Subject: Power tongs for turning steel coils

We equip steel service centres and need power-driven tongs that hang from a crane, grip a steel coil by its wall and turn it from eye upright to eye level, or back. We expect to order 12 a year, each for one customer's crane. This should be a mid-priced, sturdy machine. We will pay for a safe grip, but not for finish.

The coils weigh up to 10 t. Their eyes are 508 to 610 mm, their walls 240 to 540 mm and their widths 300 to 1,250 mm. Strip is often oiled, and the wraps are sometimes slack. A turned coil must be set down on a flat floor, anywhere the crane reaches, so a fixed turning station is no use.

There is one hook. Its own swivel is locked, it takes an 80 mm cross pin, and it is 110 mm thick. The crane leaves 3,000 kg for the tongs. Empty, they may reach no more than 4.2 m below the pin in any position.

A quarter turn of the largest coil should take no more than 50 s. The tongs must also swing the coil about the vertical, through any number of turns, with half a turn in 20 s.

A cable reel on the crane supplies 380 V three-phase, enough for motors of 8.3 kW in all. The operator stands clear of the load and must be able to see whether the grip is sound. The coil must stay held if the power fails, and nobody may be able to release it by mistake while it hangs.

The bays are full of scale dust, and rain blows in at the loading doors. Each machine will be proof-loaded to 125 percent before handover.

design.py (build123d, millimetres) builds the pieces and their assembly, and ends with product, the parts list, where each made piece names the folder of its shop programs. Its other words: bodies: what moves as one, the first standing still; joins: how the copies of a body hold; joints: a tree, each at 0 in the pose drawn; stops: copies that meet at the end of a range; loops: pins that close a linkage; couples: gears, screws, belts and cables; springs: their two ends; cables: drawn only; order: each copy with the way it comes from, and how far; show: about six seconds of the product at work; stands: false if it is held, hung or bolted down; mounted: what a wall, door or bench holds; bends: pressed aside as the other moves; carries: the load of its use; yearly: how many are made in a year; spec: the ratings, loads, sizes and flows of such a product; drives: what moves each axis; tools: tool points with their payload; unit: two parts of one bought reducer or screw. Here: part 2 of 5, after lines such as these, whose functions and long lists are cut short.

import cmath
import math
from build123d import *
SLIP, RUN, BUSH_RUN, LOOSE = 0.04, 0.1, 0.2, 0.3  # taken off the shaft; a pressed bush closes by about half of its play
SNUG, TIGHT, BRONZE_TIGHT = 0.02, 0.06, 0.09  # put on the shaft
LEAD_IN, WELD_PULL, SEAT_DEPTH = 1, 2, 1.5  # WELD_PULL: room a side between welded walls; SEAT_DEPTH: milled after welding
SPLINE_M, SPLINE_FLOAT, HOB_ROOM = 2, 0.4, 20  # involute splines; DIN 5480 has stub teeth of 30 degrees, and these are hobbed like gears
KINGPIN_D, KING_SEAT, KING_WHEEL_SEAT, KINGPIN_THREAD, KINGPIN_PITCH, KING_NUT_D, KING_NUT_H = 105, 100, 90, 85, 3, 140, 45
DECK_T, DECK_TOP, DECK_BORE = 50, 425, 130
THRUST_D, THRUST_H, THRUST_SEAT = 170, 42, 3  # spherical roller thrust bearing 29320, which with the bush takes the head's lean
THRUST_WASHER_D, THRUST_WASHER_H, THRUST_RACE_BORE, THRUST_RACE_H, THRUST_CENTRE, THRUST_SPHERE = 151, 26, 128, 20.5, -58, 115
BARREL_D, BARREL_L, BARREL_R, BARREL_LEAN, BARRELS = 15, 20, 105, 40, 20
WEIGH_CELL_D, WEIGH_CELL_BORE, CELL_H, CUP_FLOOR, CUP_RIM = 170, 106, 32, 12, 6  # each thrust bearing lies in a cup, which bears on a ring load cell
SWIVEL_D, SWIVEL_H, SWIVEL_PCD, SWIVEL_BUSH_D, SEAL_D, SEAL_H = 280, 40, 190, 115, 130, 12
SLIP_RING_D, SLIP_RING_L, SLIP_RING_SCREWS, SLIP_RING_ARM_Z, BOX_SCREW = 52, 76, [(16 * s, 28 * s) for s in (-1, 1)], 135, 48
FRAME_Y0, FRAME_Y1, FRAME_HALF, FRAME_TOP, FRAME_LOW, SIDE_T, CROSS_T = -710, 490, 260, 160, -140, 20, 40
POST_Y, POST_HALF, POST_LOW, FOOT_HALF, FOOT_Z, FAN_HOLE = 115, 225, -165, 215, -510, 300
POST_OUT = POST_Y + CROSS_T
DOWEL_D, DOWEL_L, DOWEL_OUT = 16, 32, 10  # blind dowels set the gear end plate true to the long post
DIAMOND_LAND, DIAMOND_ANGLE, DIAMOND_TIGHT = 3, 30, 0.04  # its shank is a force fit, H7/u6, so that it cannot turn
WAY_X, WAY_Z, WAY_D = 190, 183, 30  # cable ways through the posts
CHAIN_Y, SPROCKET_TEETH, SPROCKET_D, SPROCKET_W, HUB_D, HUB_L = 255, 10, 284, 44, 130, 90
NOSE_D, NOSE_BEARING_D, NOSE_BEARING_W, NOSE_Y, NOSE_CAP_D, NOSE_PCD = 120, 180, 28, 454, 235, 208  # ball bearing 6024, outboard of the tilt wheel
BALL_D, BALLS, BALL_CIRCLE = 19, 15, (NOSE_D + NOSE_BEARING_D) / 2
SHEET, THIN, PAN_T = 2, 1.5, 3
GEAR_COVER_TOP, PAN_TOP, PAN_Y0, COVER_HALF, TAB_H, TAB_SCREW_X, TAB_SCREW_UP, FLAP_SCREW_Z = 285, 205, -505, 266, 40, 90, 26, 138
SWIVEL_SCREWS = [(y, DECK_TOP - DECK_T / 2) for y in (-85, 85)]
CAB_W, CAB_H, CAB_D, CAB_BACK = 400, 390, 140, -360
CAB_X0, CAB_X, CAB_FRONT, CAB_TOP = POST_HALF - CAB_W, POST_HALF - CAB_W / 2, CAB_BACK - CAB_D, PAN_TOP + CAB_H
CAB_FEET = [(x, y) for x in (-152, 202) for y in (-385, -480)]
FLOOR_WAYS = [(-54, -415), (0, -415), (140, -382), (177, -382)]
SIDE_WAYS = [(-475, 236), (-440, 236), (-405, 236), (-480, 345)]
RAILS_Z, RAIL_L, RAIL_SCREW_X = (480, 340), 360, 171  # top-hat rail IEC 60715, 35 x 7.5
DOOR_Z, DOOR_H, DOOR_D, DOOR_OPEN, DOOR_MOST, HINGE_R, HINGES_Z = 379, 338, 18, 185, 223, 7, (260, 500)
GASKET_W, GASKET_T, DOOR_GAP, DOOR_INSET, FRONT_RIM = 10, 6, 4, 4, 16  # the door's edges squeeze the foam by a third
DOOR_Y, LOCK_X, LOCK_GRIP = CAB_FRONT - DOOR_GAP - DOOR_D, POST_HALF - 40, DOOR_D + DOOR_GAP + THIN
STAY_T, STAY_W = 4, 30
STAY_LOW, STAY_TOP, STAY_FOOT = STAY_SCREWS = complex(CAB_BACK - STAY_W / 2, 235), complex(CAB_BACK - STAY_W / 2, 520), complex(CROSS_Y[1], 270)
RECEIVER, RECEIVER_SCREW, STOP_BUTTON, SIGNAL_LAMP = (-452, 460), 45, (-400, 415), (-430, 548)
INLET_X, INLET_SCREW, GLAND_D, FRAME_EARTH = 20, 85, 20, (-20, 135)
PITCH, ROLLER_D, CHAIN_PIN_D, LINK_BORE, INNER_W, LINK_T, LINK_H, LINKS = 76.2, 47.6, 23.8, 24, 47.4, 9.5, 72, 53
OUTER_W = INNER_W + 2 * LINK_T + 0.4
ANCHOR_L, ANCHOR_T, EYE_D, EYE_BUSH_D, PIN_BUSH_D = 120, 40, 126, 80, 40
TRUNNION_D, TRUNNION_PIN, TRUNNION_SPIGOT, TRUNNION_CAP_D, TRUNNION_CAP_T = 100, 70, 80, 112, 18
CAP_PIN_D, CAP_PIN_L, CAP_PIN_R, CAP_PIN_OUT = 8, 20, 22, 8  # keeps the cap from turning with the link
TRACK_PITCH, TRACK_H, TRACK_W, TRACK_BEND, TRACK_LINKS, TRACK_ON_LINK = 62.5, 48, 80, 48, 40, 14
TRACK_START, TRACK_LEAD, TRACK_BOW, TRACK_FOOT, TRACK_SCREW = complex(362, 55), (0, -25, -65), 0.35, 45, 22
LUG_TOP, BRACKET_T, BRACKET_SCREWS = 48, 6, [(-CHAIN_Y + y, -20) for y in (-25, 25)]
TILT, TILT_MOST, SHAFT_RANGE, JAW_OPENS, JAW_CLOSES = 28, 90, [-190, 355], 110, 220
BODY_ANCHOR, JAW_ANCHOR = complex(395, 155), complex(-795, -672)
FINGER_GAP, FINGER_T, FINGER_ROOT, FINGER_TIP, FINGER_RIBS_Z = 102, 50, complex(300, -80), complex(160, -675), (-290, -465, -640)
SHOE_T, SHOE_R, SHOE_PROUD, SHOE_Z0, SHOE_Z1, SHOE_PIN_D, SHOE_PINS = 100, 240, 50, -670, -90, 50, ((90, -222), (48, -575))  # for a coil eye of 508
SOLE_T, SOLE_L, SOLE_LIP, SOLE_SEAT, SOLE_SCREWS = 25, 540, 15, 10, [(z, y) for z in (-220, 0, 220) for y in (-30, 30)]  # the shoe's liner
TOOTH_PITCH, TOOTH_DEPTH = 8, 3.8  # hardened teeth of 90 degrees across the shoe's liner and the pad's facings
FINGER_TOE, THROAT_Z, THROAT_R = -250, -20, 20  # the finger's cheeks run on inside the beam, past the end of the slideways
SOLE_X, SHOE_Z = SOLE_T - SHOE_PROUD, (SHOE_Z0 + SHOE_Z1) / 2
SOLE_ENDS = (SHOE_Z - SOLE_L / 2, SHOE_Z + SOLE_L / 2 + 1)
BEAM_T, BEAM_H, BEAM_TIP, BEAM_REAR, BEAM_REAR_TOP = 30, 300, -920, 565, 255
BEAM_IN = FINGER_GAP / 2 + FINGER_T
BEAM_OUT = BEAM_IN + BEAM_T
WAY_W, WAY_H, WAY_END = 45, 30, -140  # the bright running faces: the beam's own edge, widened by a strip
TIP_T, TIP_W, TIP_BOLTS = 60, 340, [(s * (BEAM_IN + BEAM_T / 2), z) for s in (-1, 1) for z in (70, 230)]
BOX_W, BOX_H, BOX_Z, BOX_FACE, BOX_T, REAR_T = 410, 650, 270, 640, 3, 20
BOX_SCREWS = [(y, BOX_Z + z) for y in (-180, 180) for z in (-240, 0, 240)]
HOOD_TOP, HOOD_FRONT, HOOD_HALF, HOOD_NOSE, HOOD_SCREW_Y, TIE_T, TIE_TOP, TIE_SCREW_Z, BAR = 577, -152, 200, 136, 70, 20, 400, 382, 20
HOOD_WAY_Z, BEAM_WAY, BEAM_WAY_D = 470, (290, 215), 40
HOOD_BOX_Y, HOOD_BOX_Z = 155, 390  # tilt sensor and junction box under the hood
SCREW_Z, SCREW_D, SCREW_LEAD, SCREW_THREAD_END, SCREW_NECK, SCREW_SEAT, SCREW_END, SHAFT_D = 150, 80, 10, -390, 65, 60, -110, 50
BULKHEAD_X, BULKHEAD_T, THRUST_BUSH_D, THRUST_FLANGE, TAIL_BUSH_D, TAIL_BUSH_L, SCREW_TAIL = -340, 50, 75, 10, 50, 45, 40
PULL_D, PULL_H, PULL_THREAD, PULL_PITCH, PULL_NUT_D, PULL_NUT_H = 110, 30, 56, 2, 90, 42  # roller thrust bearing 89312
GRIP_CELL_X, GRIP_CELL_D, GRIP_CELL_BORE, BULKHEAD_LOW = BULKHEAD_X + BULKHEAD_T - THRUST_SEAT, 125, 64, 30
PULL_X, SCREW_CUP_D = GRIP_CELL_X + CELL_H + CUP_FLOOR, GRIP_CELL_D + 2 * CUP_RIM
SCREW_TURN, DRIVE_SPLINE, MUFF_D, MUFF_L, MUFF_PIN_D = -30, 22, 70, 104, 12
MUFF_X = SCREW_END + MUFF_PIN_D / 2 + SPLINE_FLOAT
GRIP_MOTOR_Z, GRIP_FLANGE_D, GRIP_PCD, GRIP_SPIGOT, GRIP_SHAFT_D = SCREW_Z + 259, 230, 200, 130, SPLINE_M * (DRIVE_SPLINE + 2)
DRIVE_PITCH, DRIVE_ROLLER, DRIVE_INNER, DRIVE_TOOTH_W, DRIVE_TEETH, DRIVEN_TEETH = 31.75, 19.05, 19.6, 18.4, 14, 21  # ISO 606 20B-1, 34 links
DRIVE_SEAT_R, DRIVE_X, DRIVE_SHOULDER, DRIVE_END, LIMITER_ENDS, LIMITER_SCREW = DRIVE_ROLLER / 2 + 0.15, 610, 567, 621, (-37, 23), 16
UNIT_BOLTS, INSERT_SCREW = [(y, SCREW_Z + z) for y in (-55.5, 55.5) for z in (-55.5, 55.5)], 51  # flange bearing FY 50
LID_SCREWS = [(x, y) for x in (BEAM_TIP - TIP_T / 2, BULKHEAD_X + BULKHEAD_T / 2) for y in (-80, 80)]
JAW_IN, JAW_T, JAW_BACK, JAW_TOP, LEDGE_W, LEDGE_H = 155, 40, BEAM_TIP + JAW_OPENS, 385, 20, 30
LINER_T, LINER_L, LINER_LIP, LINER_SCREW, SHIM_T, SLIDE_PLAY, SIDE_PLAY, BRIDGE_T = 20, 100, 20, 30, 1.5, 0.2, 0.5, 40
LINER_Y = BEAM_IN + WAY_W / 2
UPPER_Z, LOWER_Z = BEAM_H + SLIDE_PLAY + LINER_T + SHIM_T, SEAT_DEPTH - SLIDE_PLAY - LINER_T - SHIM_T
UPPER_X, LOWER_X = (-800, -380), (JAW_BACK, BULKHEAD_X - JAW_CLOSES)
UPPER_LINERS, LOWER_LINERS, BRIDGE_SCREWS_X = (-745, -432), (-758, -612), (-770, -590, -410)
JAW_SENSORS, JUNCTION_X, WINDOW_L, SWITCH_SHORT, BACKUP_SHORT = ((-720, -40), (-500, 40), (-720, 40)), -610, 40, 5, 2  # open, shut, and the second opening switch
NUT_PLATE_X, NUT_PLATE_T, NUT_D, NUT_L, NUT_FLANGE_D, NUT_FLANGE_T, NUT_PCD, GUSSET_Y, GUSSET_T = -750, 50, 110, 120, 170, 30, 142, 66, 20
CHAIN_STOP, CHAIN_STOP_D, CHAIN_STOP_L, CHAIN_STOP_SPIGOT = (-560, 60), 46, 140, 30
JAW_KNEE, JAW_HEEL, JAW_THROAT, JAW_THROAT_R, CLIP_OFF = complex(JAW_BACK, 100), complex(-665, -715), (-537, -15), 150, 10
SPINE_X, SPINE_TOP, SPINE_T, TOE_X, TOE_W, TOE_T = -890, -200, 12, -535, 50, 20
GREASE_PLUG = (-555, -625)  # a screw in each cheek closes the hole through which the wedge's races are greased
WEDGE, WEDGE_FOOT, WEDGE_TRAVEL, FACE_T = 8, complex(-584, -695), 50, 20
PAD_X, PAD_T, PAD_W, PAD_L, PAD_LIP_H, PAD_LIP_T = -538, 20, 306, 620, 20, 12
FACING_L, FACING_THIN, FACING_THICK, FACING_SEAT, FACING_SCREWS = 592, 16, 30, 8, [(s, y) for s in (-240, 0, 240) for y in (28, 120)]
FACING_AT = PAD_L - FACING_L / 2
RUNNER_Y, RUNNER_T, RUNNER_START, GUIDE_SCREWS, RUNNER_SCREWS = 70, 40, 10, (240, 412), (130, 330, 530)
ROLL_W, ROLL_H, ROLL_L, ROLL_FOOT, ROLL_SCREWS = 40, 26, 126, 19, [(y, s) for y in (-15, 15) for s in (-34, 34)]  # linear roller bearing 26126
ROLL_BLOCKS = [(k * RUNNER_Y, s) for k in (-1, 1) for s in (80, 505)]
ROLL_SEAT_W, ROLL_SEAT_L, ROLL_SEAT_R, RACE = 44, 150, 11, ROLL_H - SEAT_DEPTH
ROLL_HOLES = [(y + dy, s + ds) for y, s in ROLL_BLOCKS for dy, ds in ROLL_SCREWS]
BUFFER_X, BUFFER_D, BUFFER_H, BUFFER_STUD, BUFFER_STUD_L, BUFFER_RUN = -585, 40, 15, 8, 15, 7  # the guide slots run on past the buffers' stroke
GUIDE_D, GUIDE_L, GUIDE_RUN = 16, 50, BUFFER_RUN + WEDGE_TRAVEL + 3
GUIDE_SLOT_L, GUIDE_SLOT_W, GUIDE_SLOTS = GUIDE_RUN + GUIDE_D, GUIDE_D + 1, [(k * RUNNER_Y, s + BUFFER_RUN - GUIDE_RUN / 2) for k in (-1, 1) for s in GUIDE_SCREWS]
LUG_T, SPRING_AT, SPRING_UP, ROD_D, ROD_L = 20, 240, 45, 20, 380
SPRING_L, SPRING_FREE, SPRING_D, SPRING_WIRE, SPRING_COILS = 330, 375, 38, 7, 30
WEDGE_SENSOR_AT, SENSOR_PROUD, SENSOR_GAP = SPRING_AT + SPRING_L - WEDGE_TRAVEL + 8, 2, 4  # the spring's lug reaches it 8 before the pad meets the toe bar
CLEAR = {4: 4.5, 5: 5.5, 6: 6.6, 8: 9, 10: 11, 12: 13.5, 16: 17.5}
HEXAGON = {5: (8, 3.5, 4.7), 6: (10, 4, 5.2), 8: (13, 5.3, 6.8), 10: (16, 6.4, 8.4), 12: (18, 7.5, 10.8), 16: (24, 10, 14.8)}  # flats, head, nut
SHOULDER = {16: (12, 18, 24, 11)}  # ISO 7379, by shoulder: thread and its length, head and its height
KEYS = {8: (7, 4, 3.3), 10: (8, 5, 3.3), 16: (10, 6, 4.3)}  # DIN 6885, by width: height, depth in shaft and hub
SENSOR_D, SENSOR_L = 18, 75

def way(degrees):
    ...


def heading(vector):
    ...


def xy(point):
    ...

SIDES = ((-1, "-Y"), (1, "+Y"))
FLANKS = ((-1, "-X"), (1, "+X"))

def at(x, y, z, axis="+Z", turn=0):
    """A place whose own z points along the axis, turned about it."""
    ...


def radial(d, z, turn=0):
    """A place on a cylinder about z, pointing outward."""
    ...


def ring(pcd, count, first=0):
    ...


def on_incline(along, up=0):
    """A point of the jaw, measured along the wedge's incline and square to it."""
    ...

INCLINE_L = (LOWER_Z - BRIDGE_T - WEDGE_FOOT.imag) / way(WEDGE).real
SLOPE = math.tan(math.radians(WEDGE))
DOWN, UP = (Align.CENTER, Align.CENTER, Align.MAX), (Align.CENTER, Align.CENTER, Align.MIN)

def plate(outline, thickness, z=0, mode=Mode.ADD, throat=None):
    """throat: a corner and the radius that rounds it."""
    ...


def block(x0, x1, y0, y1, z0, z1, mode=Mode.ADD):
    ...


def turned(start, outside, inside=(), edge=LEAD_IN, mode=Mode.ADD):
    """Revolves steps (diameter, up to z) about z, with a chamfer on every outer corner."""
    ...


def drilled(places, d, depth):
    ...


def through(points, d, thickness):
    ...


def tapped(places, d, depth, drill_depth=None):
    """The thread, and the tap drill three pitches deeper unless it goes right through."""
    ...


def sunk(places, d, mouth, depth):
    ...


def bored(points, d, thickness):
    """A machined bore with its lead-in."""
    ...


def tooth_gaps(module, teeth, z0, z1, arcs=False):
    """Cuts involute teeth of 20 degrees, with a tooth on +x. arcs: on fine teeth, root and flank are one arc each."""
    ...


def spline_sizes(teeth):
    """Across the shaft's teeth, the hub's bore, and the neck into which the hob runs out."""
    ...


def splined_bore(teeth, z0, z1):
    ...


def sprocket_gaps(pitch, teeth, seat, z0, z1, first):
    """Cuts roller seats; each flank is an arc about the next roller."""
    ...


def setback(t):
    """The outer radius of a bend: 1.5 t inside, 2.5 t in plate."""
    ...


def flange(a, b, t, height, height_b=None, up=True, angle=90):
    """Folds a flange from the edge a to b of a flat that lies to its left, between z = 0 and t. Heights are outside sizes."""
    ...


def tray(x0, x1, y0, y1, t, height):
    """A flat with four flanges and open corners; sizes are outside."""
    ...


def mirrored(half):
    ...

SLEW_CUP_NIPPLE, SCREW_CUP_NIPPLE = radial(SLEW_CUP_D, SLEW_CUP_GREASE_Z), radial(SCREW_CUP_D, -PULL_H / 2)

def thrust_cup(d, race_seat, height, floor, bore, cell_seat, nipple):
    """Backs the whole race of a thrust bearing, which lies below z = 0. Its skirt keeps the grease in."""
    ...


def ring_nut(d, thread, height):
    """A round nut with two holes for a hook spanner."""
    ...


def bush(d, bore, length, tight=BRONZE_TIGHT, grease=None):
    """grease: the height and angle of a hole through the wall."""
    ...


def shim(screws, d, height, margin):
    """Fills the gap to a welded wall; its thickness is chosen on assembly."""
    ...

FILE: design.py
# ======================================================================== covers and cabinet
def make_gear_cover():
    """Drawn upside down, like the pan and the hood."""
    s, depth = setback(SHEET), GEAR_COVER_TOP - FRAME_TOP
    x, y0, y1 = COVER_HALF - s, -FRAME_Y1 - SHEET + s, -POST_OUT - s
    with BuildPart() as part:
        block(-x, x, y0, y1, 0, SHEET)
        flange((x, y0 + 0.5), (x, y1), SHEET, depth)
        flange((-x, y1), (-x, y0 + 0.5), SHEET, depth)
        flange((0.5 - x, y0), (x - 0.5, y0), SHEET, depth + TAB_H)
        flange((130, y1), (-130, y1), SHEET, TAB_H + SHEET, up=False)
        drilled([at(k * TAB_SCREW_X, -POST_OUT, -TAB_SCREW_UP, "+Y") for k in (-1, 1)], 7, SHEET)
        drilled([at(k * TAB_SCREW_X, -FRAME_Y1, GEAR_COVER_TOP - FLAP_SCREW_Z, "+Y") for k in (-1, 1)], 7, SHEET)
        drilled([at(WAY_X, -FRAME_Y1, GEAR_COVER_TOP - WAY_Z - 10, "+Y")], GLAND_D + 0.5, SHEET)
    return part.part


def make_top_pan():
    s = setback(PAN_T)
    x, y0, y1 = COVER_HALF - s, POST_OUT + s, -PAN_Y0
    with BuildPart() as part:
        block(-x, x, y0, y1, 0, PAN_T)
        flange((x, y0), (x, y1), PAN_T, PAN_TOP - FRAME_TOP)
        flange((-x, y1), (-x, y0), PAN_T, PAN_TOP - FRAME_TOP)
        flange((-130, y0), (130, y0), PAN_T, TAB_H + PAN_T, up=False)
        drilled([at(k * TAB_SCREW_X, POST_OUT, -TAB_SCREW_UP, "-Y") for k in (-1, 1)], 7, PAN_T)
        through([(x, -y) for x, y in CAB_FEET], CLEAR[6], PAN_T)
        through([(x, -y) for x, y in FLOOR_WAYS], 34, PAN_T)
    return part.part


def make_swivel_cover():
    with BuildPart() as part:
        block(1 - POST_Y, POST_Y - 1, FRAME_TOP - 20, DECK_TOP + SWIVEL_H, 0, SHEET)
        fillet(part.edges().filter_by(Axis.Z), 3)
        through(SWIVEL_SCREWS, CLEAR[6], SHEET)
    return part.part


def make_cabinet():
    """Drawn lying on its back."""
    s = setback(THIN)
    x0, x1, z0 = CAB_X0 + s, POST_HALF - s, PAN_TOP + s

    def side(points, x=POST_HALF, axis="+X"):
        return [at(x, z, CAB_BACK - y, axis) for y, z in points]

    with BuildPart() as part:
        block(x0, x1, z0, CAB_TOP, 0, THIN)
        flange((x1, z0 + 0.5), (x1, CAB_TOP), THIN, CAB_D)
        flange((x0, CAB_TOP), (x0, z0 + 0.5), THIN, CAB_D)
        flange((x0 + 0.5, z0), (x1 - 0.5, z0), THIN, CAB_D)
        through([(CAB_X + k * RAIL_SCREW_X, z) for k in (-1, 1) for z in RAILS_Z], CLEAR[5], THIN)
        drilled([at(x, PAN_TOP, CAB_BACK - y, "-Y") for x, y in CAB_FEET], CLEAR[6], THIN)
        drilled([at(x, PAN_TOP, CAB_BACK - y, "-Y") for x, y in FLOOR_WAYS] + side(SIDE_WAYS), GLAND_D + 0.5, THIN)
        drilled(side([(RECEIVER[0], RECEIVER[1] + k * RECEIVER_SCREW) for k in (-1, 1)]), CLEAR[5], THIN)
        drilled(side(map(xy, (STAY_LOW, STAY_TOP))), CLEAR[8], THIN)
        drilled(side([STOP_BUTTON, SIGNAL_LAMP], CAB_X0, "-X"), 22.5, THIN)  # IEC 60947-5-1 panel hole
    return part.part


def make_rain_lid():
    with BuildPart() as part:
        tray(CAB_X0 - 10, POST_HALF + 10, -CAB_BACK - 8, -CAB_FRONT + 45, THIN, 20)
    return part.part


def make_door():
    with BuildPart() as part:
        tray(CAB_X0 + DOOR_INSET, POST_HALF - DOOR_INSET, -DOOR_H / 2, DOOR_H / 2, THIN, DOOR_D)
        through([(LOCK_X, 0)], 19, THIN)
    return part.part


def door_opening(rim, thickness, mode=Mode.SUBTRACT):
    with BuildSketch() as sketch:
        with Locations((CAB_X, DOOR_Z)):
            RectangleRounded(CAB_W - 2 * rim, DOOR_H + 2 * DOOR_INSET - 2 * rim, 3)
    extrude(sketch.sketch, thickness, mode=mode)


def make_cabinet_front():
    """The frame round the door's opening: it carries the gasket, and the lock's tongue turns behind it."""
    with BuildPart() as part:
        block(CAB_X0 + THIN, POST_HALF - THIN, PAN_TOP + THIN, CAB_TOP, 0, THIN)
        door_opening(FRONT_RIM, THIN)
    return part.part


def make_door_gasket():
    with BuildPart() as part:
        door_opening(0, GASKET_T, Mode.ADD)
        door_opening(GASKET_W, GASKET_T)
    return part.part


def make_cabinet_stay():
    """An upright along the cabinet's rear edge, and a strut from its top to the short post."""
    with BuildPart() as part:
        with BuildSketch():
            for end in (STAY_LOW, STAY_FOOT):
                with Locations(xy((STAY_TOP + end) / 2)):
                    SlotCenterToCenter(abs(end - STAY_TOP), STAY_W, heading(end - STAY_TOP))
        extrude(amount=STAY_T)
        through(map(xy, STAY_SCREWS), CLEAR[8], STAY_T)
    return part.part


def make_carrier_bracket():
    """Drawn upside down, with the side plate's face at x = 0."""
    s, top = setback(BRACKET_T), TRACK_START.imag - TRACK_H / 2
    with BuildPart() as part:
        block(s, 125, -45, 45, 0, BRACKET_T)
        flange((s, 45), (s, -45), BRACKET_T, 70)
        through([(TRACK_START.real - TRACK_FOOT - FRAME_HALF - SIDE_T, k * TRACK_SCREW) for k in (-1, 1)], 6, BRACKET_T)
        drilled([at(0, y + CHAIN_Y, top - z, "-X") for y, z in BRACKET_SCREWS], CLEAR[8], BRACKET_T)
    return part.part


# ======================================================================== chain anchors
ANCHOR_LEAN, EYE_GREASE = math.degrees(math.acos((EYE_D - LINK_H) / 2 / ANCHOR_L)), (ANCHOR_T / 2, 90)


def make_anchor_link():
    lean = way(ANCHOR_LEAN)
    eye, nose = EYE_D / 2 * lean, ANCHOR_L + LINK_H / 2 * lean
    with BuildPart() as part:
        with BuildSketch():
            with BuildLine():
                ThreePointArc(xy(eye), (-EYE_D / 2, 0), xy(eye.conjugate()))
                Line(xy(eye.conjugate()), xy(nose.conjugate()))
                ThreePointArc(xy(nose.conjugate()), (ANCHOR_L + LINK_H / 2, 0), xy(nose))
                Line(xy(nose), xy(eye))
            make_face()
        extrude(amount=ANCHOR_T, dir=(0, 0, 1))
        bored([(0, 0)], EYE_BUSH_D, ANCHOR_T)
        bored([(ANCHOR_L, 0)], PIN_BUSH_D, ANCHOR_T)
        tapped([radial(EYE_D, *EYE_GREASE)], 10, 12, EYE_D / 2)  # grease nipple
    return part.part


def make_eye_bush():
    return bush(EYE_BUSH_D, TRUNNION_PIN, ANCHOR_T, grease=EYE_GREASE)


def make_pin_bush():
    return bush(PIN_BUSH_D, LINK_BORE, OUTER_W - 0.4, TIGHT)


TRUNNION_END = CHAIN_Y + ANCHOR_T / 2 + 0.5


def make_trunnion():
    end = TRUNNION_END - BEAM_OUT
    with BuildPart() as part:
        turned(2 - BEAM_T, [(TRUNNION_SPIGOT - RUN, 0), (TRUNNION_D, end - ANCHOR_T - 1), (TRUNNION_PIN - BUSH_RUN, end)])
        tapped([(0, 0, end)], 12, 28)
        drilled([(CAP_PIN_R, 0, end)], CAP_PIN_D, CAP_PIN_L - CAP_PIN_OUT)
    return part.part


def make_trunnion_cap():
    with BuildPart() as part:
        turned(0, [(TRUNNION_CAP_D, TRUNNION_CAP_T)], edge=3)
        sunk([(0, 0, TRUNNION_CAP_T)], CLEAR[12], 27, TRUNNION_CAP_T)
        drilled([at(CAP_PIN_R, 0, 0, "-Z")], CLEAR[CAP_PIN_D], CAP_PIN_OUT + 2)
    return part.part


# ======================================================================== clamp body
def make_beam_side():
    """One plate of the full depth, with no step or joint across its edges."""
    with BuildPart() as part:
        plate([(BEAM_TIP, 0), (WAY_END, 0), (0, THROAT_Z), (0, -230), (40, -230), (140, FINGER_ROOT.imag), xy(FINGER_ROOT), (BEAM_REAR, -50),
               (BEAM_REAR, BEAM_REAR_TOP), (WAY_END, BEAM_H), (BEAM_TIP, BEAM_H)], BEAM_T, throat=((0, THROAT_Z), THROAT_R))
        through([xy(BODY_ANCHOR)], TRUNNION_SPIGOT, BEAM_T)
        through([BEAM_WAY], BEAM_WAY_D, BEAM_T)  # cable way
        tapped([at(BEAM_TIP, z, BEAM_T / 2, "-X") for _, z in TIP_BOLTS[:2]], 12, 26)
    return part.part


def make_slideway():
    """Welded along the beam's outer face; it guides the liners' lips."""
    with BuildPart() as part:
        Box(WAY_END - BEAM_TIP, WAY_W - BEAM_T, WAY_H)
    return part.part


def make_finger_cheek():
    with BuildPart() as part:
        plate([(-80, 85), (FINGER_TOE, 40), (FINGER_TOE, 15), (WAY_END, 15), (0, THROAT_Z), (0, FINGER_TIP.imag), xy(FINGER_TIP), xy(FINGER_ROOT), (FINGER_ROOT.real, 85)],
              FINGER_T, throat=((0, THROAT_Z), THROAT_R))
        through(SHOE_PINS, SHOE_PIN_D, FINGER_T)
    return part.part


def make_finger_rib():
    with BuildPart() as part:
        block(-68, -3, -FINGER_GAP / 2, FINGER_GAP / 2, 0, BEAM_T)
    return part.part


def make_finger_shoe():
    """Carries the liner between two lips; the lower one takes the coil's weight."""
    lip, (low, high) = SOLE_X - SOLE_LIP, SOLE_ENDS
    with BuildPart() as part:
        plate([(lip, SHOE_Z0), (88, SHOE_Z0), (88, -540), (135, -260), (135, SHOE_Z1), (lip, SHOE_Z1), (lip, high), (SOLE_X, high), (SOLE_X, low), (lip, low)], SHOE_T)
        tapped([at(SOLE_X, SHOE_Z + z, SHOE_T / 2 + y, "-X") for z, y in SOLE_SCREWS], 8, 19)
        through(SHOE_PINS, SHOE_PIN_D, SHOE_T)
        drilled([at(x + 45, z, SHOE_T / 2, "+X") for x, z in SHOE_PINS], 10, 45)
    return part.part


def tooth_places(length):
    count = int(length / TOOTH_PITCH) - 1
    return [(k - (count - 1) / 2) * TOOTH_PITCH for k in range(count)]


def serrate(face, length, width):
    """Cuts V-grooves along the y of a plane."""
    with BuildSketch(Plane(face * Rot(90, 0, 0))) as sketch:
        with Locations(*((x, -TOOTH_DEPTH) for x in tooth_places(length))):
            Polygon((0, 0), (TOOTH_DEPTH + 0.1, TOOTH_DEPTH + 0.1), (-TOOTH_DEPTH - 0.1, TOOTH_DEPTH + 0.1), align=None)
    extrude(sketch.sketch, width, both=True, mode=Mode.SUBTRACT)


def make_shoe_liner(toothed=True):
    """Crowned to bear in the coil's eye."""
    with BuildPart() as part:
        Box(SOLE_L, SHOE_T, SOLE_T, align=UP)
        with Locations(at(0, 0, SOLE_T - SHOE_R, "+X")):
            Cylinder(SHOE_R - 0.01, SOLE_L, mode=Mode.INTERSECT)
        through(SOLE_SCREWS, CLEAR[8], SOLE_T)
        drilled([(z, y, SOLE_T) for z, y in SOLE_SCREWS], 15, SOLE_T - SOLE_SEAT)
        if toothed:
            serrate(Pos(0, 0, SOLE_T), SOLE_L, SHOE_T)
    return part.part


def make_shoe_pin():
    with BuildPart() as part:
        turned(-BEAM_IN - 3, [(SHOE_PIN_D - LOOSE, BEAM_IN + 3)], edge=2)
    return part.part


def make_bulkhead():
    with BuildPart() as part:
        block(-BEAM_IN, BEAM_IN, BULKHEAD_LOW, BEAM_H, 0, BULKHEAD_T)
        through([(0, SCREW_Z)], THRUST_BUSH_D, BULKHEAD_T)
        drilled([(0, SCREW_Z, BULKHEAD_T)], GRIP_CELL_D + LOOSE, THRUST_SEAT)
        tapped([at(0, BULKHEAD_LOW, BULKHEAD_T / 2, "-Y")], 10, 12, SCREW_Z - BULKHEAD_LOW)  # grease
        through([(y, SCREW_Z + z) for y, z in ring(190, 4, 45)], CLEAR[8], BULKHEAD_T)  # clamping holes
        tapped([at(y, BEAM_H, BULKHEAD_T / 2, "+Y") for _, y in LID_SCREWS[:2]], 6, 14)
    return part.part


def make_beam_tip():
    with BuildPart() as part:
        block(-TIP_W / 2, TIP_W / 2, 0, BEAM_H, 0, TIP_T)
        bored([(0, SCREW_Z)], TAIL_BUSH_D, TIP_T)
        through(TIP_BOLTS, CLEAR[12], TIP_T)
        tapped([at(y, BEAM_H, TIP_T / 2, "+Y") for _, y in LID_SCREWS[:2]], 6, 14)
    return part.part


def make_rear_plate():
    with BuildPart() as part:
        with BuildSketch():
            with Locations((0, BOX_Z)):
                RectangleRounded(BOX_W - 2 * BOX_T - 2, BOX_H - 2 * BOX_T - 2, 5)
        extrude(amount=REAR_T)
        bored([(0, GRIP_MOTOR_Z)], GRIP_SPIGOT, REAR_T)
        through([(0, SCREW_Z)], 80, REAR_T)
        sunk([at(y, GRIP_MOTOR_Z + z, 0, "-Z") for y, z in ring(GRIP_PCD, 4, 45)], CLEAR[12], 27, REAR_T)
        tapped([(s * HOOD_BOX_Y, HOOD_BOX_Z + k * BOX_SCREW, REAR_T) for s in (-1, 1) for k in (-1, 1)], 6, 12)
        through(UNIT_BOLTS, 16, REAR_T)
        through(BOX_SCREWS, 14, REAR_T)
    return part.part


def make_cover_post():
    height = BOX_FACE - BOX_T - BEAM_REAR - REAR_T
    with BuildPart() as part:
        turned(-12, [(14 - 2 * RUN, 0), (24, height)])
        tapped([(0, 0, height)], 8, 18)
    return part.part


def make_end_cover():
    with BuildPart() as part:
        tray(-BOX_W / 2, BOX_W / 2, BOX_Z - BOX_H / 2, BOX_Z + BOX_H / 2, BOX_T, BOX_FACE - BEAM_REAR - 2)
        through(BOX_SCREWS, CLEAR[8], BOX_T)
    return part.part


HOOD_CORNERS = complex(HOOD_FRONT + setback(SHEET), HOOD_NOSE), complex(BEAM_REAR - 1, HOOD_HALF)
HOOD_EDGE = HOOD_CORNERS[1] - HOOD_CORNERS[0]


def make_hood_side():
    top, end = HOOD_TOP - SHEET, round(abs(HOOD_EDGE)) - 1
    with BuildPart() as part:
        plate([(-2.7, BEAM_H + 1), (end, BEAM_REAR_TOP + 1), (end, top), (0, top), (-2.7, top - 3)], SHEET)
    return part.part


def make_hood():
    front, rear = HOOD_CORNERS
    with BuildPart() as part:
        plate(map(xy, (front, front.conjugate(), rear.conjugate(), rear)), SHEET)
        flange(xy(front), xy(front.conjugate()), SHEET, HOOD_TOP - BEAM_H - 1)
        through([(BEAM_REAR - BAR / 2, k * HOOD_SCREW_Y) for k in (-1, 1)], 7, SHEET)
        drilled([at(HOOD_FRONT, k * HOOD_SCREW_Y, HOOD_TOP - TIE_SCREW_Z, "-X") for k in (-1, 1)], 7, SHEET)
        drilled([at(HOOD_FRONT, 0, HOOD_TOP - HOOD_WAY_Z, "-X")], GLAND_D + 0.5, SHEET)
    return part.part


def make_hood_tie():
    with BuildPart() as part:
        block(-BEAM_IN, BEAM_IN, 235, TIE_TOP, 0, TIE_T)
        tapped([(k * HOOD_SCREW_Y, TIE_SCREW_Z, TIE_T) for k in (-1, 1)], 6, 13)
    return part.part


def make_hood_bar():
    with BuildPart() as part:
        Box(200, BAR, BAR)
        tapped([(k * HOOD_SCREW_Y, 0, BAR / 2) for k in (-1, 1)], 6, 13)
    return part.part


def make_screw_lid():
    """Keeps scale off the screw; the jaw's sensors read its three windows."""
    with BuildPart() as part:
        with BuildSketch():
            x0, x1 = BEAM_TIP - TIP_T + 10, HOOD_FRONT - 8
            with Locations(((x0 + x1) / 2, 0)):
                RectangleRounded(x1 - x0, 2 * BEAM_IN - 6, 4)
            beyond = WINDOW_L / 2 - SWITCH_SHORT
            with Locations(*((x + shift, y) for (x, y), shift in zip(JAW_SENSORS, (-JAW_OPENS - beyond, JAW_CLOSES + beyond, BACKUP_SHORT - JAW_OPENS - WINDOW_L / 2)))):
                RectangleRounded(WINDOW_L, 30, 4, mode=Mode.SUBTRACT)
        extrude(amount=SHEET)
        through(LID_SCREWS, CLEAR[6], SHEET)
    return part.part


# ======================================================================== clamp screw
SCREW_THREAD = (BEAM_TIP + 5, SCREW_THREAD_END)
SCREW_SPLINE, DRIVE_SPLINES = (MUFF_X - MUFF_L / 2, SCREW_END), ((2 * MUFF_X - SCREW_END, MUFF_X + MUFF_L / 2), (DRIVE_SHOULDER + HOB_ROOM, DRIVE_END - 1))
PULL_THREAD_X = (PULL_X + PULL_H + 5, SCREW_SPLINE[0] - HOB_ROOM)
SCREW_ROOT, NUT_BORE, NUT_ROOT, THREAD_TIP, THREAD_ANGLE = SCREW_D - SCREW_LEAD - 1, SCREW_D - SCREW_LEAD, SCREW_D + 1, 3.7, 30  # ISO 2904
NUT_MOUTH = NUT_ROOT + 2 * LEAD_IN  # both ends are countersunk past the thread's root, so that it starts without a feather edge
NUT_PHASE, NUT_NIPPLE = SCREW_LEAD * (180 - SCREW_TURN) / 360, radial(NUT_FLANGE_D, -NUT_FLANGE_T / 2, 180)


def trapezoidal_thread(root, z0, z1, phase=0, inside=False):
    """Cuts a right-hand groove whose middle crosses +x at every whole lead from z = phase."""
    rise = -6.5 if inside else 6.5
    mouth = THREAD_TIP / 2 + abs(rise) * math.tan(math.radians(THREAD_ANGLE / 2))
    with BuildSketch(Plane.XZ) as section:
        Polygon((root / 2, -THREAD_TIP / 2), (root / 2 + rise, -mouth), (root / 2 + rise, mouth), (root / 2, THREAD_TIP / 2), align=None)
    turn = sweep(section.sketch, Edge.make_helix(SCREW_LEAD, SCREW_LEAD, root / 2), is_frenet=True, mode=Mode.PRIVATE)
    with Locations(*((0, 0, phase + k * SCREW_LEAD) for k in range(round((z0 - phase) / SCREW_LEAD) - 1, round((z1 - phase) / SCREW_LEAD) + 1))):
        add(turn, mode=Mode.SUBTRACT)


def make_clamp_screw(threaded=True):
    tip, _, neck = spline_sizes(DRIVE_SPLINE)
    with BuildPart() as part:
        turned(BEAM_TIP - TAIL_BUSH_L, [(SCREW_TAIL - BUSH_RUN, SCREW_THREAD[0]), (SCREW_D, SCREW_THREAD[1]), (68, SCREW_THREAD_END + 25), (SCREW_D - 1, BULKHEAD_X - THRUST_FLANGE - RUN),
                                        (SCREW_NECK - BUSH_RUN, GRIP_CELL_X - 1), (SCREW_SEAT + SNUG, PULL_THREAD_X[0] - 6), (PULL_THREAD - 3.5, PULL_THREAD_X[0]), (PULL_THREAD, PULL_THREAD_X[1]),
                                        (neck, SCREW_SPLINE[0]), (tip, SCREW_END)])
        tooth_gaps(SPLINE_M, DRIVE_SPLINE, *SCREW_SPLINE)
        if threaded:
            trapezoidal_thread(SCREW_ROOT, *SCREW_THREAD)
    return part.part


def make_screw_nut(threaded=True):
    """It floats in its plate, and finds the screw's axis before its bolts are tightened."""
    with BuildPart() as part:
        turned(-NUT_FLANGE_T, [(NUT_FLANGE_D, 0), (NUT_D - 2 * SIDE_PLAY, NUT_L)], [(NUT_BORE, NUT_L)])
        sunk([at(0, 0, NUT_L), at(0, 0, -NUT_FLANGE_T, "-Z")], NUT_BORE, NUT_MOUTH, SCREW_LEAD)
        if threaded:
            trapezoidal_thread(NUT_ROOT, -NUT_FLANGE_T, NUT_L, NUT_PHASE, inside=True)
        drilled([(x, y, 0) for x, y in ring(NUT_PCD, 4, 45)], CLEAR[12], NUT_FLANGE_T)
        tapped([NUT_NIPPLE], 10, 12, NUT_FLANGE_D / 2)
    return part.part


def make_thrust_nut():
    with BuildPart() as part:
        ring_nut(PULL_NUT_D, PULL_THREAD, PULL_NUT_H)
        drilled([radial(PULL_NUT_D, PULL_NUT_H / 2)], 10, PULL_NUT_D / 2)
    return part.part

def make_screw_bearing_cup():
    return thrust_cup(SCREW_CUP_D, PULL_D + LOOSE, PULL_H, CUP_FLOOR, GRIP_CELL_BORE, GRIP_CELL_D + LOOSE, SCREW_CUP_NIPPLE)


def make_thrust_bush():
    with BuildPart() as part:
        turned(-THRUST_FLANGE, [(96, 0), (THRUST_BUSH_D + BRONZE_TIGHT, BULKHEAD_T - 5)], [(SCREW_NECK, BULKHEAD_T - 5)])
        drilled([radial(THRUST_BUSH_D + BRONZE_TIGHT, BULKHEAD_T / 2, 180)], 6, THRUST_BUSH_D / 2)
    return part.part


def make_tail_bush():
    """Closed at its outer end, where it takes a grease nipple."""
    with BuildPart() as part:
        turned(0, [(TAIL_BUSH_D + BRONZE_TIGHT, TIP_T)], [(0, TIP_T - TAIL_BUSH_L - 3), (SCREW_TAIL, TIP_T)])
        through([(0, 0)], 10, TIP_T)
    return part.part


def make_muff():
    """Its pin stands between the two shafts' ends."""
    with BuildPart() as part:
        turned(-MUFF_L / 2, [(MUFF_D, MUFF_L / 2)], [(spline_sizes(DRIVE_SPLINE)[1], MUFF_L / 2)])
        splined_bore(DRIVE_SPLINE, -MUFF_L / 2, MUFF_L / 2)
        drilled([radial(MUFF_D, 0)], MUFF_PIN_D, MUFF_D)
    return part.part


def make_drive_shaft():
    tip, _, neck = spline_sizes(DRIVE_SPLINE)
    front, rear = DRIVE_SPLINES
    with BuildPart() as part:
        turned(front[0], [(tip, front[1]), (neck, front[1] + HOB_ROOM), (SHAFT_D - SLIP, DRIVE_SHOULDER), (neck, rear[0]), (tip, rear[1])], edge=0.5)
        for ends in DRIVE_SPLINES:
            tooth_gaps(SPLINE_M, DRIVE_SPLINE, *ends)
        tapped([(0, 0, rear[1])], 10, 23)
    return part.part


def drive_radius(teeth):
    return DRIVE_PITCH / 2 / math.sin(math.pi / teeth)


def make_driven_sprocket():
    x0, x1, half = DRIVE_SHOULDER - DRIVE_X, DRIVE_END - DRIVE_X, DRIVE_TOOTH_W / 2
    with BuildPart() as part:
        turned(x0, [(MUFF_D, -half), (round(2 * drive_radius(DRIVEN_TEETH)) + 14, half), (MUFF_D, x1)], [(spline_sizes(DRIVE_SPLINE)[1], x1)], edge=0.5)
        sprocket_gaps(DRIVE_PITCH, DRIVEN_TEETH, DRIVE_SEAT_R, -half, half, -SCREW_TURN)
        splined_bore(DRIVE_SPLINE, x0, x1)
    return part.part


# ======================================================================== sliding jaw
JAW_OUTLINE = [(JAW_BACK, JAW_TOP), xy(JAW_KNEE), xy(JAW_HEEL), (-572, -725), (-560, -772), (-495, -765), JAW_THROAT, (-310, 310), (-320, JAW_TOP)]
JAW_NECK, JAW_SLANT = LOWER_Z - BRIDGE_T, heading(JAW_HEEL - JAW_KNEE)
CLIPS = [Pos(*xy(p), JAW_T / 2) * Rot(0, 0, turn) * at(0, 0, 0, "-X") for p, turn in ((JAW_KNEE + 225j, 0), (JAW_KNEE + 130 * way(JAW_SLANT), JAW_SLANT + 90))]  # for the pad sensor's lead


def make_near_jaw_cheek(clips=True):
    with BuildPart() as part:
        plate(JAW_OUTLINE, JAW_T, throat=(JAW_THROAT, JAW_THROAT_R))
        sunk([(x, UPPER_Z + BRIDGE_T / 2, JAW_T) for x in BRIDGE_SCREWS_X], CLEAR[12], 27, JAW_T)
        through([CHAIN_STOP], CHAIN_STOP_SPIGOT, JAW_T)
        sunk([(*GREASE_PLUG, JAW_T)], 10, 22.5, JAW_T)
        if clips:
            tapped(CLIPS, 6, 14)
    return part.part


def make_far_jaw_cheek():
    near = make_near_jaw_cheek(clips=False)
    with BuildPart() as part:
        mirror(near, Plane.YZ)
    return part.part


def make_jaw_rib():
    with BuildPart() as part:
        plate([on_incline(-57, -FACE_T), on_incline(INCLINE_L + FACE_T * SLOPE, -FACE_T), (LOWER_X[0], JAW_NECK), (SPINE_X, SPINE_TOP), (SPINE_X, -715), (-850, -755)], BEAM_T)
        through([xy(JAW_ANCHOR)], TRUNNION_SPIGOT, BEAM_T)
    return part.part


def make_trunnion_tie():
    """Takes the trunnions' bending off the ribs."""
    with BuildPart() as part:
        turned(-BEAM_IN, [(TRUNNION_D, BEAM_IN)], [(TRUNNION_SPIGOT, BEAM_IN)], edge=0)
    return part.part


def make_bridge_gusset():
    """Props the lower bridge under the nut, beside a runner."""
    with BuildPart() as part:
        plate([on_incline(250), on_incline(250, 15), (LOWER_X[1], JAW_NECK - 40), (LOWER_X[1], JAW_NECK), (on_incline(INCLINE_L)[0] + 15, JAW_NECK), on_incline(INCLINE_L - 15)], BEAM_T)
    return part.part


def make_toe_bar():
    """Joins the cheeks' toes, and ends the pad's travel."""
    with BuildPart() as part:
        Box(2 * JAW_IN, TOE_W, TOE_T)
    return part.part


def make_face_plate():
    with BuildPart() as part:
        with BuildSketch():
            Polygon(*mirrored([(JAW_IN, -10), (JAW_IN, INCLINE_L)]), align=None)
            with Locations(*GUIDE_SLOTS):
                SlotOverall(GUIDE_SLOT_L, GUIDE_SLOT_W, rotation=90, mode=Mode.SUBTRACT)
        extrude(amount=FACE_T)
        through([(0, WEDGE_SENSOR_AT)], SENSOR_D, FACE_T)
        through([(k * 25, s) for k in (-1, 1) for s in (40, 600)], CLEAR[8], FACE_T)  # clamping holes
        with BuildSketch(Plane.XY.offset(FACE_T)):
            with Locations(*ROLL_BLOCKS):
                RectangleRounded(ROLL_SEAT_W, ROLL_SEAT_L, ROLL_SEAT_R)
        extrude(amount=-SEAT_DEPTH, mode=Mode.SUBTRACT)
        tapped([(y, s, FACE_T - SEAT_DEPTH) for y, s in ROLL_HOLES], 4, 9)
    return part.part


def make_back_plate():
    """A driver reaches the guide screws through its holes."""
    heights = [round(z - (x - SPINE_X - 1.5 * SPINE_T) * SLOPE) for x, z in map(on_incline, GUIDE_SCREWS)]
    with BuildPart() as part:
        block(-BEAM_IN, BEAM_IN, -705, -280, 0, SPINE_T)
        through([(k * RUNNER_Y, z) for k in (-1, 1) for z in heights], 36, SPINE_T)
    return part.part


def liner_holes(liners):
    return [(x + dx, s * LINER_Y) for x in liners for s in (-1, 1) for dx in (-LINER_SCREW, LINER_SCREW)]


LINER_SEAT_Y, GREASE_WAY_Z = (BEAM_IN - 1, JAW_IN), 10
LOWER_NIPPLES = [at(x, s * LINER_Y, GREASE_WAY_Z, axis) for x, (_, axis) in zip(LOWER_X, FLANKS) for s in (-1, 1)]


def make_lower_bridge():
    seat = BRIDGE_T - SEAT_DEPTH
    with BuildPart() as part:
        block(*LOWER_X, -JAW_IN, JAW_IN, 0, BRIDGE_T)
        for s in (-1, 1):
            block(*LOWER_X, *(s * y for y in LINER_SEAT_Y), seat, BRIDGE_T, Mode.SUBTRACT)
        tapped([(x, y, seat) for x, y in liner_holes(LOWER_LINERS)], 8, 16)
        tapped(LOWER_NIPPLES, 10, 12, LINER_L / 2 + 8)
        drilled([(x, s * LINER_Y, seat) for x in LOWER_LINERS for s in (-1, 1)], 6, seat - GREASE_WAY_Z)  # grease
        through([(NUT_PLATE_X - NUT_FLANGE_T / 2, 0)], 24, BRIDGE_T)  # a grease gun reaches the screw nut here
        through([(x, s * 45) for x in (-790, -590) for s in (-1, 1)], CLEAR[8], BRIDGE_T)  # clamping holes
    return part.part


def make_upper_bridge():
    half = JAW_IN - WELD_PULL
    with BuildPart() as part:
        block(*UPPER_X, -half, half, 0, BRIDGE_T)
        tapped([at(x, y, 0, "-Z") for x, y in liner_holes(UPPER_LINERS)], 8, 18)
        tapped([at(x, s * half, BRIDGE_T / 2, axis) for x in BRIDGE_SCREWS_X for s, axis in SIDES], 12, 22)
        nipples = [(x, s * LINER_Y) for x in UPPER_LINERS for s in (-1, 1)]
        through(nipples, 8.5, BRIDGE_T)
        drilled([(x, y, BRIDGE_T) for x, y in nipples], 10, 12)
        through(JAW_SENSORS, SENSOR_D, BRIDGE_T)
        tapped([(JUNCTION_X, s * BOX_SCREW, BRIDGE_T) for s in (-1, 1)], 6, 14)
    return part.part


def make_bridge_shim():
    return shim(BRIDGE_SCREWS_X, 12, BRIDGE_T - 2, 30)


def make_bridge_ledge():
    """The upper bridge slides in under two of these, which take its load."""
    with BuildPart() as part:
        block(*UPPER_X, -LEDGE_W / 2, LEDGE_W / 2, -LEDGE_H / 2, LEDGE_H / 2)
    return part.part


def make_liner_shim():
    """Its thickness is chosen on assembly, to set the jaw's height and play."""
    with BuildPart() as part:
        with BuildSketch():
            RectangleRounded(LINER_L, WAY_W, 3)
        extrude(amount=SHIM_T)
        through([(k * LINER_SCREW, 0) for k in (-1, 0, 1)], CLEAR[8], SHIM_T)
    return part.part


def make_liner():
    lip = WAY_W / 2 + SIDE_PLAY
    with BuildPart() as part:
        block(-LINER_L / 2, LINER_L / 2, -WAY_W / 2, JAW_IN - WELD_PULL - LINER_Y, 0, LINER_T + LINER_LIP)
        block(-LINER_L / 2, LINER_L / 2, -WAY_W / 2, lip, LINER_T, LINER_T + LINER_LIP, Mode.SUBTRACT)
        through([(s * LINER_SCREW, 0) for s in (-1, 1)], CLEAR[8], LINER_T)
        drilled([(s * LINER_SCREW, 0, LINER_T) for s in (-1, 1)], 15, 10)
        through([(0, 0)], 6, LINER_T)  # grease
    return part.part


def make_nut_plate():
    with BuildPart() as part:
        block(-95, 95, LOWER_Z, 250, 0, NUT_PLATE_T)
        bored([(0, SCREW_Z)], NUT_D, NUT_PLATE_T)
        tapped([(y, SCREW_Z + z, NUT_PLATE_T) for y, z in ring(NUT_PCD, 4, 45)], 12, 26, NUT_PLATE_T)
    return part.part


def make_nut_gusset():
    back = NUT_PLATE_X + NUT_PLATE_T
    with BuildPart() as part:
        plate([(back, LOWER_Z + 15), (back + 15, LOWER_Z), (LOWER_X[1], LOWER_Z), (LOWER_X[1], 70), (back + 20, 240), (back, 240)], GUSSET_T)
    return part.part


def make_chain_stop():
    """Near either end of the tilt a load chain bears on it, so that a coil cannot topple the clamp."""
    with BuildPart() as part:
        turned(2 - JAW_T, [(CHAIN_STOP_SPIGOT - 2 * RUN, 0), (CHAIN_STOP_D, CHAIN_STOP_L)])
        drilled([(0, 0, CHAIN_STOP_L)], 12, 15)
    return part.part


def make_pad_plate():
    with BuildPart() as part:
        block(-PAD_W / 2, PAD_W / 2, 0, PAD_L, 0, PAD_T)
        sunk([(k * RUNNER_Y, s, PAD_T) for k in (-1, 1) for s in RUNNER_SCREWS], CLEAR[10], 22.5, PAD_T)
        through([(k * y, FACING_AT + s) for k in (-1, 1) for s, y in FACING_SCREWS], 8, PAD_T)
    return part.part


def make_pad_lip():
    """The facings stand on it."""
    with BuildPart() as part:
        Box(PAD_W - 20, PAD_LIP_H, PAD_LIP_T)
    return part.part


def pad_back(height):
    """A point on the pad's back, along the incline and above it."""
    return complex(height, PAD_X - WEDGE_FOOT.real) * way(WEDGE)


RUNNER_OUTLINE = [*((s / way(WEDGE).real - RACE * SLOPE, RACE) for s in (RUNNER_START, PAD_L)), xy(pad_back(PAD_L)), xy(pad_back(RUNNER_START))]
BUFFER_SEAT = Pos(*xy(pad_back(PAD_L)), RUNNER_T / 2) * Rot(0, 0, WEDGE) * at(0, BUFFER_X - PAD_X, 0, "+X")


def make_wedge_runner():
    with BuildPart() as part:
        plate(RUNNER_OUTLINE, RUNNER_T)
        tapped([at(s, RACE, RUNNER_T / 2, "-Y") for s in GUIDE_SCREWS], 12, 21)
        tapped([Pos(*xy(pad_back(s)), RUNNER_T / 2) * Rot(0, 0, WEDGE) * at(0, 0, 0, "+Y") for s in RUNNER_SCREWS], 10, 18)
        tapped([BUFFER_SEAT], BUFFER_STUD, BUFFER_STUD_L + 2)
        through([(s, round((RACE + pad_back(s).imag) / 2)) for s in (180, 280, 460, 580)], CLEAR[8], RUNNER_T)  # clamping holes
    return part.part


FACING_EDGES = complex(5, FACING_THIN), complex(145, FACING_THICK)


def make_pad_facing(finished=True):
    """Two of these make a shallow V, which touches any coil along two lines."""
    inner, outer = FACING_EDGES
    with BuildPart() as part:
        with BuildSketch(Plane.YZ):
            Polygon((inner.real, 0), (outer.real, 0), xy(outer), (inner.real, FACING_THIN if finished else FACING_THICK), align=None)
        extrude(amount=FACING_L / 2, both=True)
        through(FACING_SCREWS, CLEAR[8], FACING_THICK)
        drilled([(s, y, FACING_THICK) for s, y in FACING_SCREWS], 15, FACING_THICK - FACING_SEAT)
        if finished:
            serrate(Pos(0, *xy(inner)) * Rot(heading(outer - inner), 0, 0), FACING_L, PAD_W)
    return part.part


def make_spring_fork():
    with BuildPart() as part:
        with BuildSketch():
            Rectangle(64, SPRING_UP + 20, align=(Align.CENTER, Align.MIN))
            with Locations((0, SPRING_UP + 20)):
                SlotCenterToCenter(40, ROD_D + 2, rotation=90, mode=Mode.SUBTRACT)
        extrude(amount=LUG_T)
    return part.part


def make_spring_lug():
    top = pad_back(0).imag + (SPRING_AT + SPRING_L - pad_back(0).real) * SLOPE
    with BuildPart() as part:
        block(-28, 28, SENSOR_PROUD + SENSOR_GAP, top, 0, LUG_T)
        through([(0, SPRING_UP)], ROD_D + 2 * RUN, LUG_T)
    return part.part


def make_spring_rod():
    with BuildPart() as part:
        Cylinder(ROD_D / 2, ROD_L, align=UP)
    return part.part


def make_wedge_spring():
    with BuildPart() as part:
        turned(0, [(SPRING_D, SPRING_L)], [(SPRING_D - 2 * SPRING_WIRE, SPRING_L)], edge=0)
    return part.part


# ======================================================================== bought: fasteners and bearings
def hexagon(flats, z0, z1, mode=Mode.ADD):
    with BuildSketch(Plane.XY.offset(z0)) as sketch:
        RegularPolygon(flats / 2, 6, major_radius=False)
    extrude(sketch.sketch, z1 - z0, mode=mode)


def make_hex_bolt(d, length):
    with BuildPart() as part:
        turned(-length, [(d, 0)], edge=0)
        hexagon(HEXAGON[d][0], 0, HEXAGON[d][1])
    return part.part


def make_cap_screw(d, length):
    with BuildPart() as part:
        turned(-length, [(d, 0), (1.5 * d + 1, d)], edge=0.5)
        hexagon(0.8 * d, d / 2, d, Mode.SUBTRACT)
    return part.part


def make_button_screw(d, length):
    head = 9.5 if d == 5 else 1.75 * d
    with BuildPart() as part:
        with BuildSketch(Plane.XZ):
            with BuildLine():
                Polyline((0.4 * d, 0.55 * d), (0, 0.55 * d), (0, -length), (d / 2, -length), (d / 2, 0), (head / 2, 0))
                RadiusArc((head / 2, 0), (0.4 * d, 0.55 * d), -0.75 * d)
            make_face()
        revolve(axis=Axis.Z)
        hexagon(0.6 * d, 0.2 * d, d, Mode.SUBTRACT)
    return part.part


def make_sunk_screw(d, length):
    with BuildPart() as part:
        Cylinder(d / 2, length, align=DOWN)
        Cone(d / 2, 1.12 * d, 0.62 * d, align=DOWN)
        hexagon(0.65 * d, -0.45 * d, 0, Mode.SUBTRACT)
    return part.part


def make_set_screw(d, length):
    with BuildPart() as part:
        turned(-length, [(d, 0)], edge=0.6)
        hexagon(d / 2, -0.4 * length, 0, Mode.SUBTRACT)
    return part.part


def make_shoulder_screw(shoulder, length):
    d, threaded, head, height = SHOULDER[shoulder]
    with BuildPart() as part:
        turned(-length - threaded, [(d, -length), (shoulder - 0.05, 0), (head, height)], edge=0.3)
        hexagon(shoulder / 2, height / 2, height, Mode.SUBTRACT)
    return part.part


def make_nut(d):
    """With a nylon insert."""
    flats, _, height = HEXAGON[d]
    with BuildPart() as part:
        hexagon(flats, 0, height)
        with Locations((0, 0, height)):
            Cone(0.47 * flats, 0.4 * flats, 0.3 * d, align=UP)
        through([(0, 0)], d, height + 0.3 * d)
    return part.part


def make_guide_washer():
    with BuildPart() as part:
        turned(0, [(30, 3)], [(GUIDE_D + 1, 3)], edge=0)
    return part.part


def make_pad_buffer():
    with BuildPart() as part:
        turned(-BUFFER_STUD_L, [(BUFFER_STUD, 0), (BUFFER_D, BUFFER_H)], edge=0.5)
    return part.part


def make_dowel(d, length):
    with BuildPart() as part:
        turned(0, [(d, length)])
    return part.part


def make_diamond_pin():
    """Its head bears on two lands. It is pressed in with its relief toward the round dowel, whose distance may then be 0.1 off."""
    root, head = DOWEL_L - DOWEL_OUT, DOWEL_D - SLIP
    ridge = (DIAMOND_LAND + head * math.tan(math.radians(DIAMOND_ANGLE))) / 2
    reach = ridge / math.tan(math.radians(DIAMOND_ANGLE))
    with BuildPart() as part:
        turned(0, [(DOWEL_D + DIAMOND_TIGHT, root)], edge=0)
        turned(root, [(head, DOWEL_L)], edge=0)
        rims = part.edges().filter_by(GeomType.CIRCLE).sort_by(Axis.Z)
        chamfer([rims[0], rims[-1]], LEAD_IN)
        with BuildSketch(Plane.XY.offset(root)):
            Circle(DOWEL_D)
            Polygon((reach, 0), (0, ridge), (-reach, 0), (0, -ridge), align=None, mode=Mode.SUBTRACT)
        extrude(amount=DOWEL_OUT, mode=Mode.SUBTRACT)
    return part.part


def make_key(key):
    with BuildPart() as part:
        with BuildSketch():
            SlotOverall(key[1], key[0])
        extrude(amount=KEYS[key[0]][0])
    return part.part


def make_grease_nipple():
    with BuildPart() as part:
        turned(-7, [(10, 0), (5, 11), (6.5, 15)], edge=0)
        hexagon(13, 0, 6)
    return part.part


def make_grommet(d, wall):
    with BuildPart() as part:
        turned(-wall - 3, [(d + 1.6, -wall), (d, 0), (d + 4, 2)], [(d - 4, 2)], edge=0.3)
    return part.part


def make_gland():
    with BuildPart() as part:
        turned(-8, [(GLAND_D, 6), (GLAND_D + 3, 22)], edge=0.5)
        for z0, z1 in ((0, 4), (7, 16)):
            hexagon(GLAND_D + 4, z0, z1)
        drilled([(0, 0, 22)], 14.5, 30)
    return part.part


def make_cable_clip():
    with BuildPart() as part:
        block(-6, 6, -6, CLIP_OFF, 0, 2)
        with Locations(at(0, CLIP_OFF, 4.5, "+X")):
            Cylinder(4, 12)
            Cylinder(2.55, 12, mode=Mode.SUBTRACT)
        through([(0, 0)], CLEAR[6], 2)
    return part.part


def make_earth_stud():
    with BuildPart() as part:
        Cylinder(3, 12, align=UP)
    return part.part


def make_earth_lug():
    """A ring terminal with its barrel on +x."""
    with BuildPart() as part:
        Cylinder(6, 1, align=UP)
        block(0, 20, -2.5, 2.5, 0, 1)
        with Locations(at(12, 0, 3.5, "+X")):
            Cylinder(3, 10, align=UP)
        through([(0, 0)], CLEAR[6], 1)
    return part.part


def make_ring(bore, d, z0, z1):
    with BuildPart() as part:
        turned(z0, [(d, z1)], [(bore, z1)])
    return part.part


def make_inner_ring(bore, d, width):
    """The inner ring of a spherical roller bearing, with its two rows of rollers."""
    section = (d - bore) / 2
    with BuildPart() as part:
        turned(0, [(bore + 0.6 * section, width)], [(bore, width)])
        with Locations((0, 0, 0.3 * width), (0, 0, 0.7 * width)):
            with PolarLocations(bore / 2 + 0.52 * section, 18):
                Cylinder(0.23 * section, 0.34 * width)
    return part.part


def make_outer_ring(bore, d, width, both_sealed=True):
    """The outer ring, with its seals."""
    section = (d - bore) / 2
    lip, rim = bore + 0.6 * section + 0.2, d - 0.5 * section
    far = [(lip, width - 1), (rim, width)] if both_sealed else [(rim - 0.2 * section, width)]
    with BuildPart() as part:
        turned(0, [(d, width)], [(rim, 1), (lip, 0.125 * width), (rim + 0.05, 0.875 * width), *far], edge=0.3)
    return part.part


def make_ball_ring():
    """The inner ring of the hub's bearing, with its balls."""
    with BuildPart() as part:
        turned(0, [(NOSE_D + 0.3 * (NOSE_BEARING_D - NOSE_D), NOSE_BEARING_W)], [(NOSE_D, NOSE_BEARING_W)])
        with Locations((0, 0, NOSE_BEARING_W / 2)):
            with PolarLocations(BALL_CIRCLE / 2, BALLS, 180 / BALLS):
                Sphere(BALL_D / 2)
    return part.part


def make_ball_race():
    plain = make_outer_ring(NOSE_D, NOSE_BEARING_D, NOSE_BEARING_W)
    with BuildPart() as part:
        add(plain)
        with Locations((0, 0, NOSE_BEARING_W / 2)):
            Torus(BALL_CIRCLE / 2, (BALL_D + SLIP) / 2, mode=Mode.SUBTRACT)
    return part.part


def make_shaft_washer(bore, d, height):
    """The shaft washer of a roller thrust bearing, with its rollers."""
    with BuildPart() as part:
        turned(0, [(d - 1, 0.3 * height)], [(bore, 0.3 * height)])
        with Locations((0, 0, 0.495 * height)):
            with PolarLocations((bore + d) / 4, 16):
                Cylinder(0.205 * height, (d - bore) / 3, rotation=(0, 90, 0))
    return part.part


def make_housing_washer(bore, d, height):
    return make_ring(bore + 2, d, 0.7 * height, height)


def make_spherical_washer():
    """The shaft washer of the spherical roller thrust bearing, with its barrel rollers."""
    axis, half = THRUST_SPHERE - BARREL_D / 2, BARREL_L / 2
    end = THRUST_SPHERE - BARREL_R + math.sqrt(BARREL_R ** 2 - half ** 2)
    lean = Plane(at(0, 0, THRUST_CENTRE, "-Y", -BARREL_LEAN))
    with BuildPart() as barrel:
        with BuildSketch(lean):
            with BuildLine():
                Polyline(*mirrored([(half, end), (half, axis)]))
                ThreePointArc((half, end), (0, THRUST_SPHERE), (-half, end))
            make_face()
        revolve(axis=Axis(lean.from_local_coords((0, axis)), lean.x_dir))
    with BuildPart() as part:
        turned(0, [(THRUST_WASHER_D, THRUST_WASHER_H)], [(KING_SEAT, THRUST_WASHER_H)])
        with Locations((0, 0, THRUST_CENTRE)):
            Sphere(THRUST_SPHERE - BARREL_D + 2, mode=Mode.INTERSECT)
        with PolarLocations(0, BARRELS, 180 / BARRELS):
            add(barrel.part)
    return part.part


def make_spherical_race():
    with BuildPart() as part:
        turned(THRUST_H - THRUST_RACE_H, [(THRUST_D, THRUST_H)], [(THRUST_RACE_BORE, THRUST_H)])
        with Locations((0, 0, THRUST_CENTRE)):
            Sphere(THRUST_SPHERE + SLIP / 2, mode=Mode.SUBTRACT)
    return part.part


def make_roller_block():
    """A linear bearing whose rollers run round inside it."""
    with BuildPart() as part:
        Box(ROLL_W, ROLL_L, ROLL_H - 2, align=UP)
        with Locations((0, 0, ROLL_H - 3.5)):
            with GridLocations(1, 7.5, 1, 12):
                Cylinder(3.5, 14, rotation=(0, 90, 0))
        through(ROLL_SCREWS, CLEAR[4], ROLL_H)
        drilled([(y, s, ROLL_H) for y, s in ROLL_SCREWS], 8, ROLL_H - ROLL_FOOT)
    return part.part
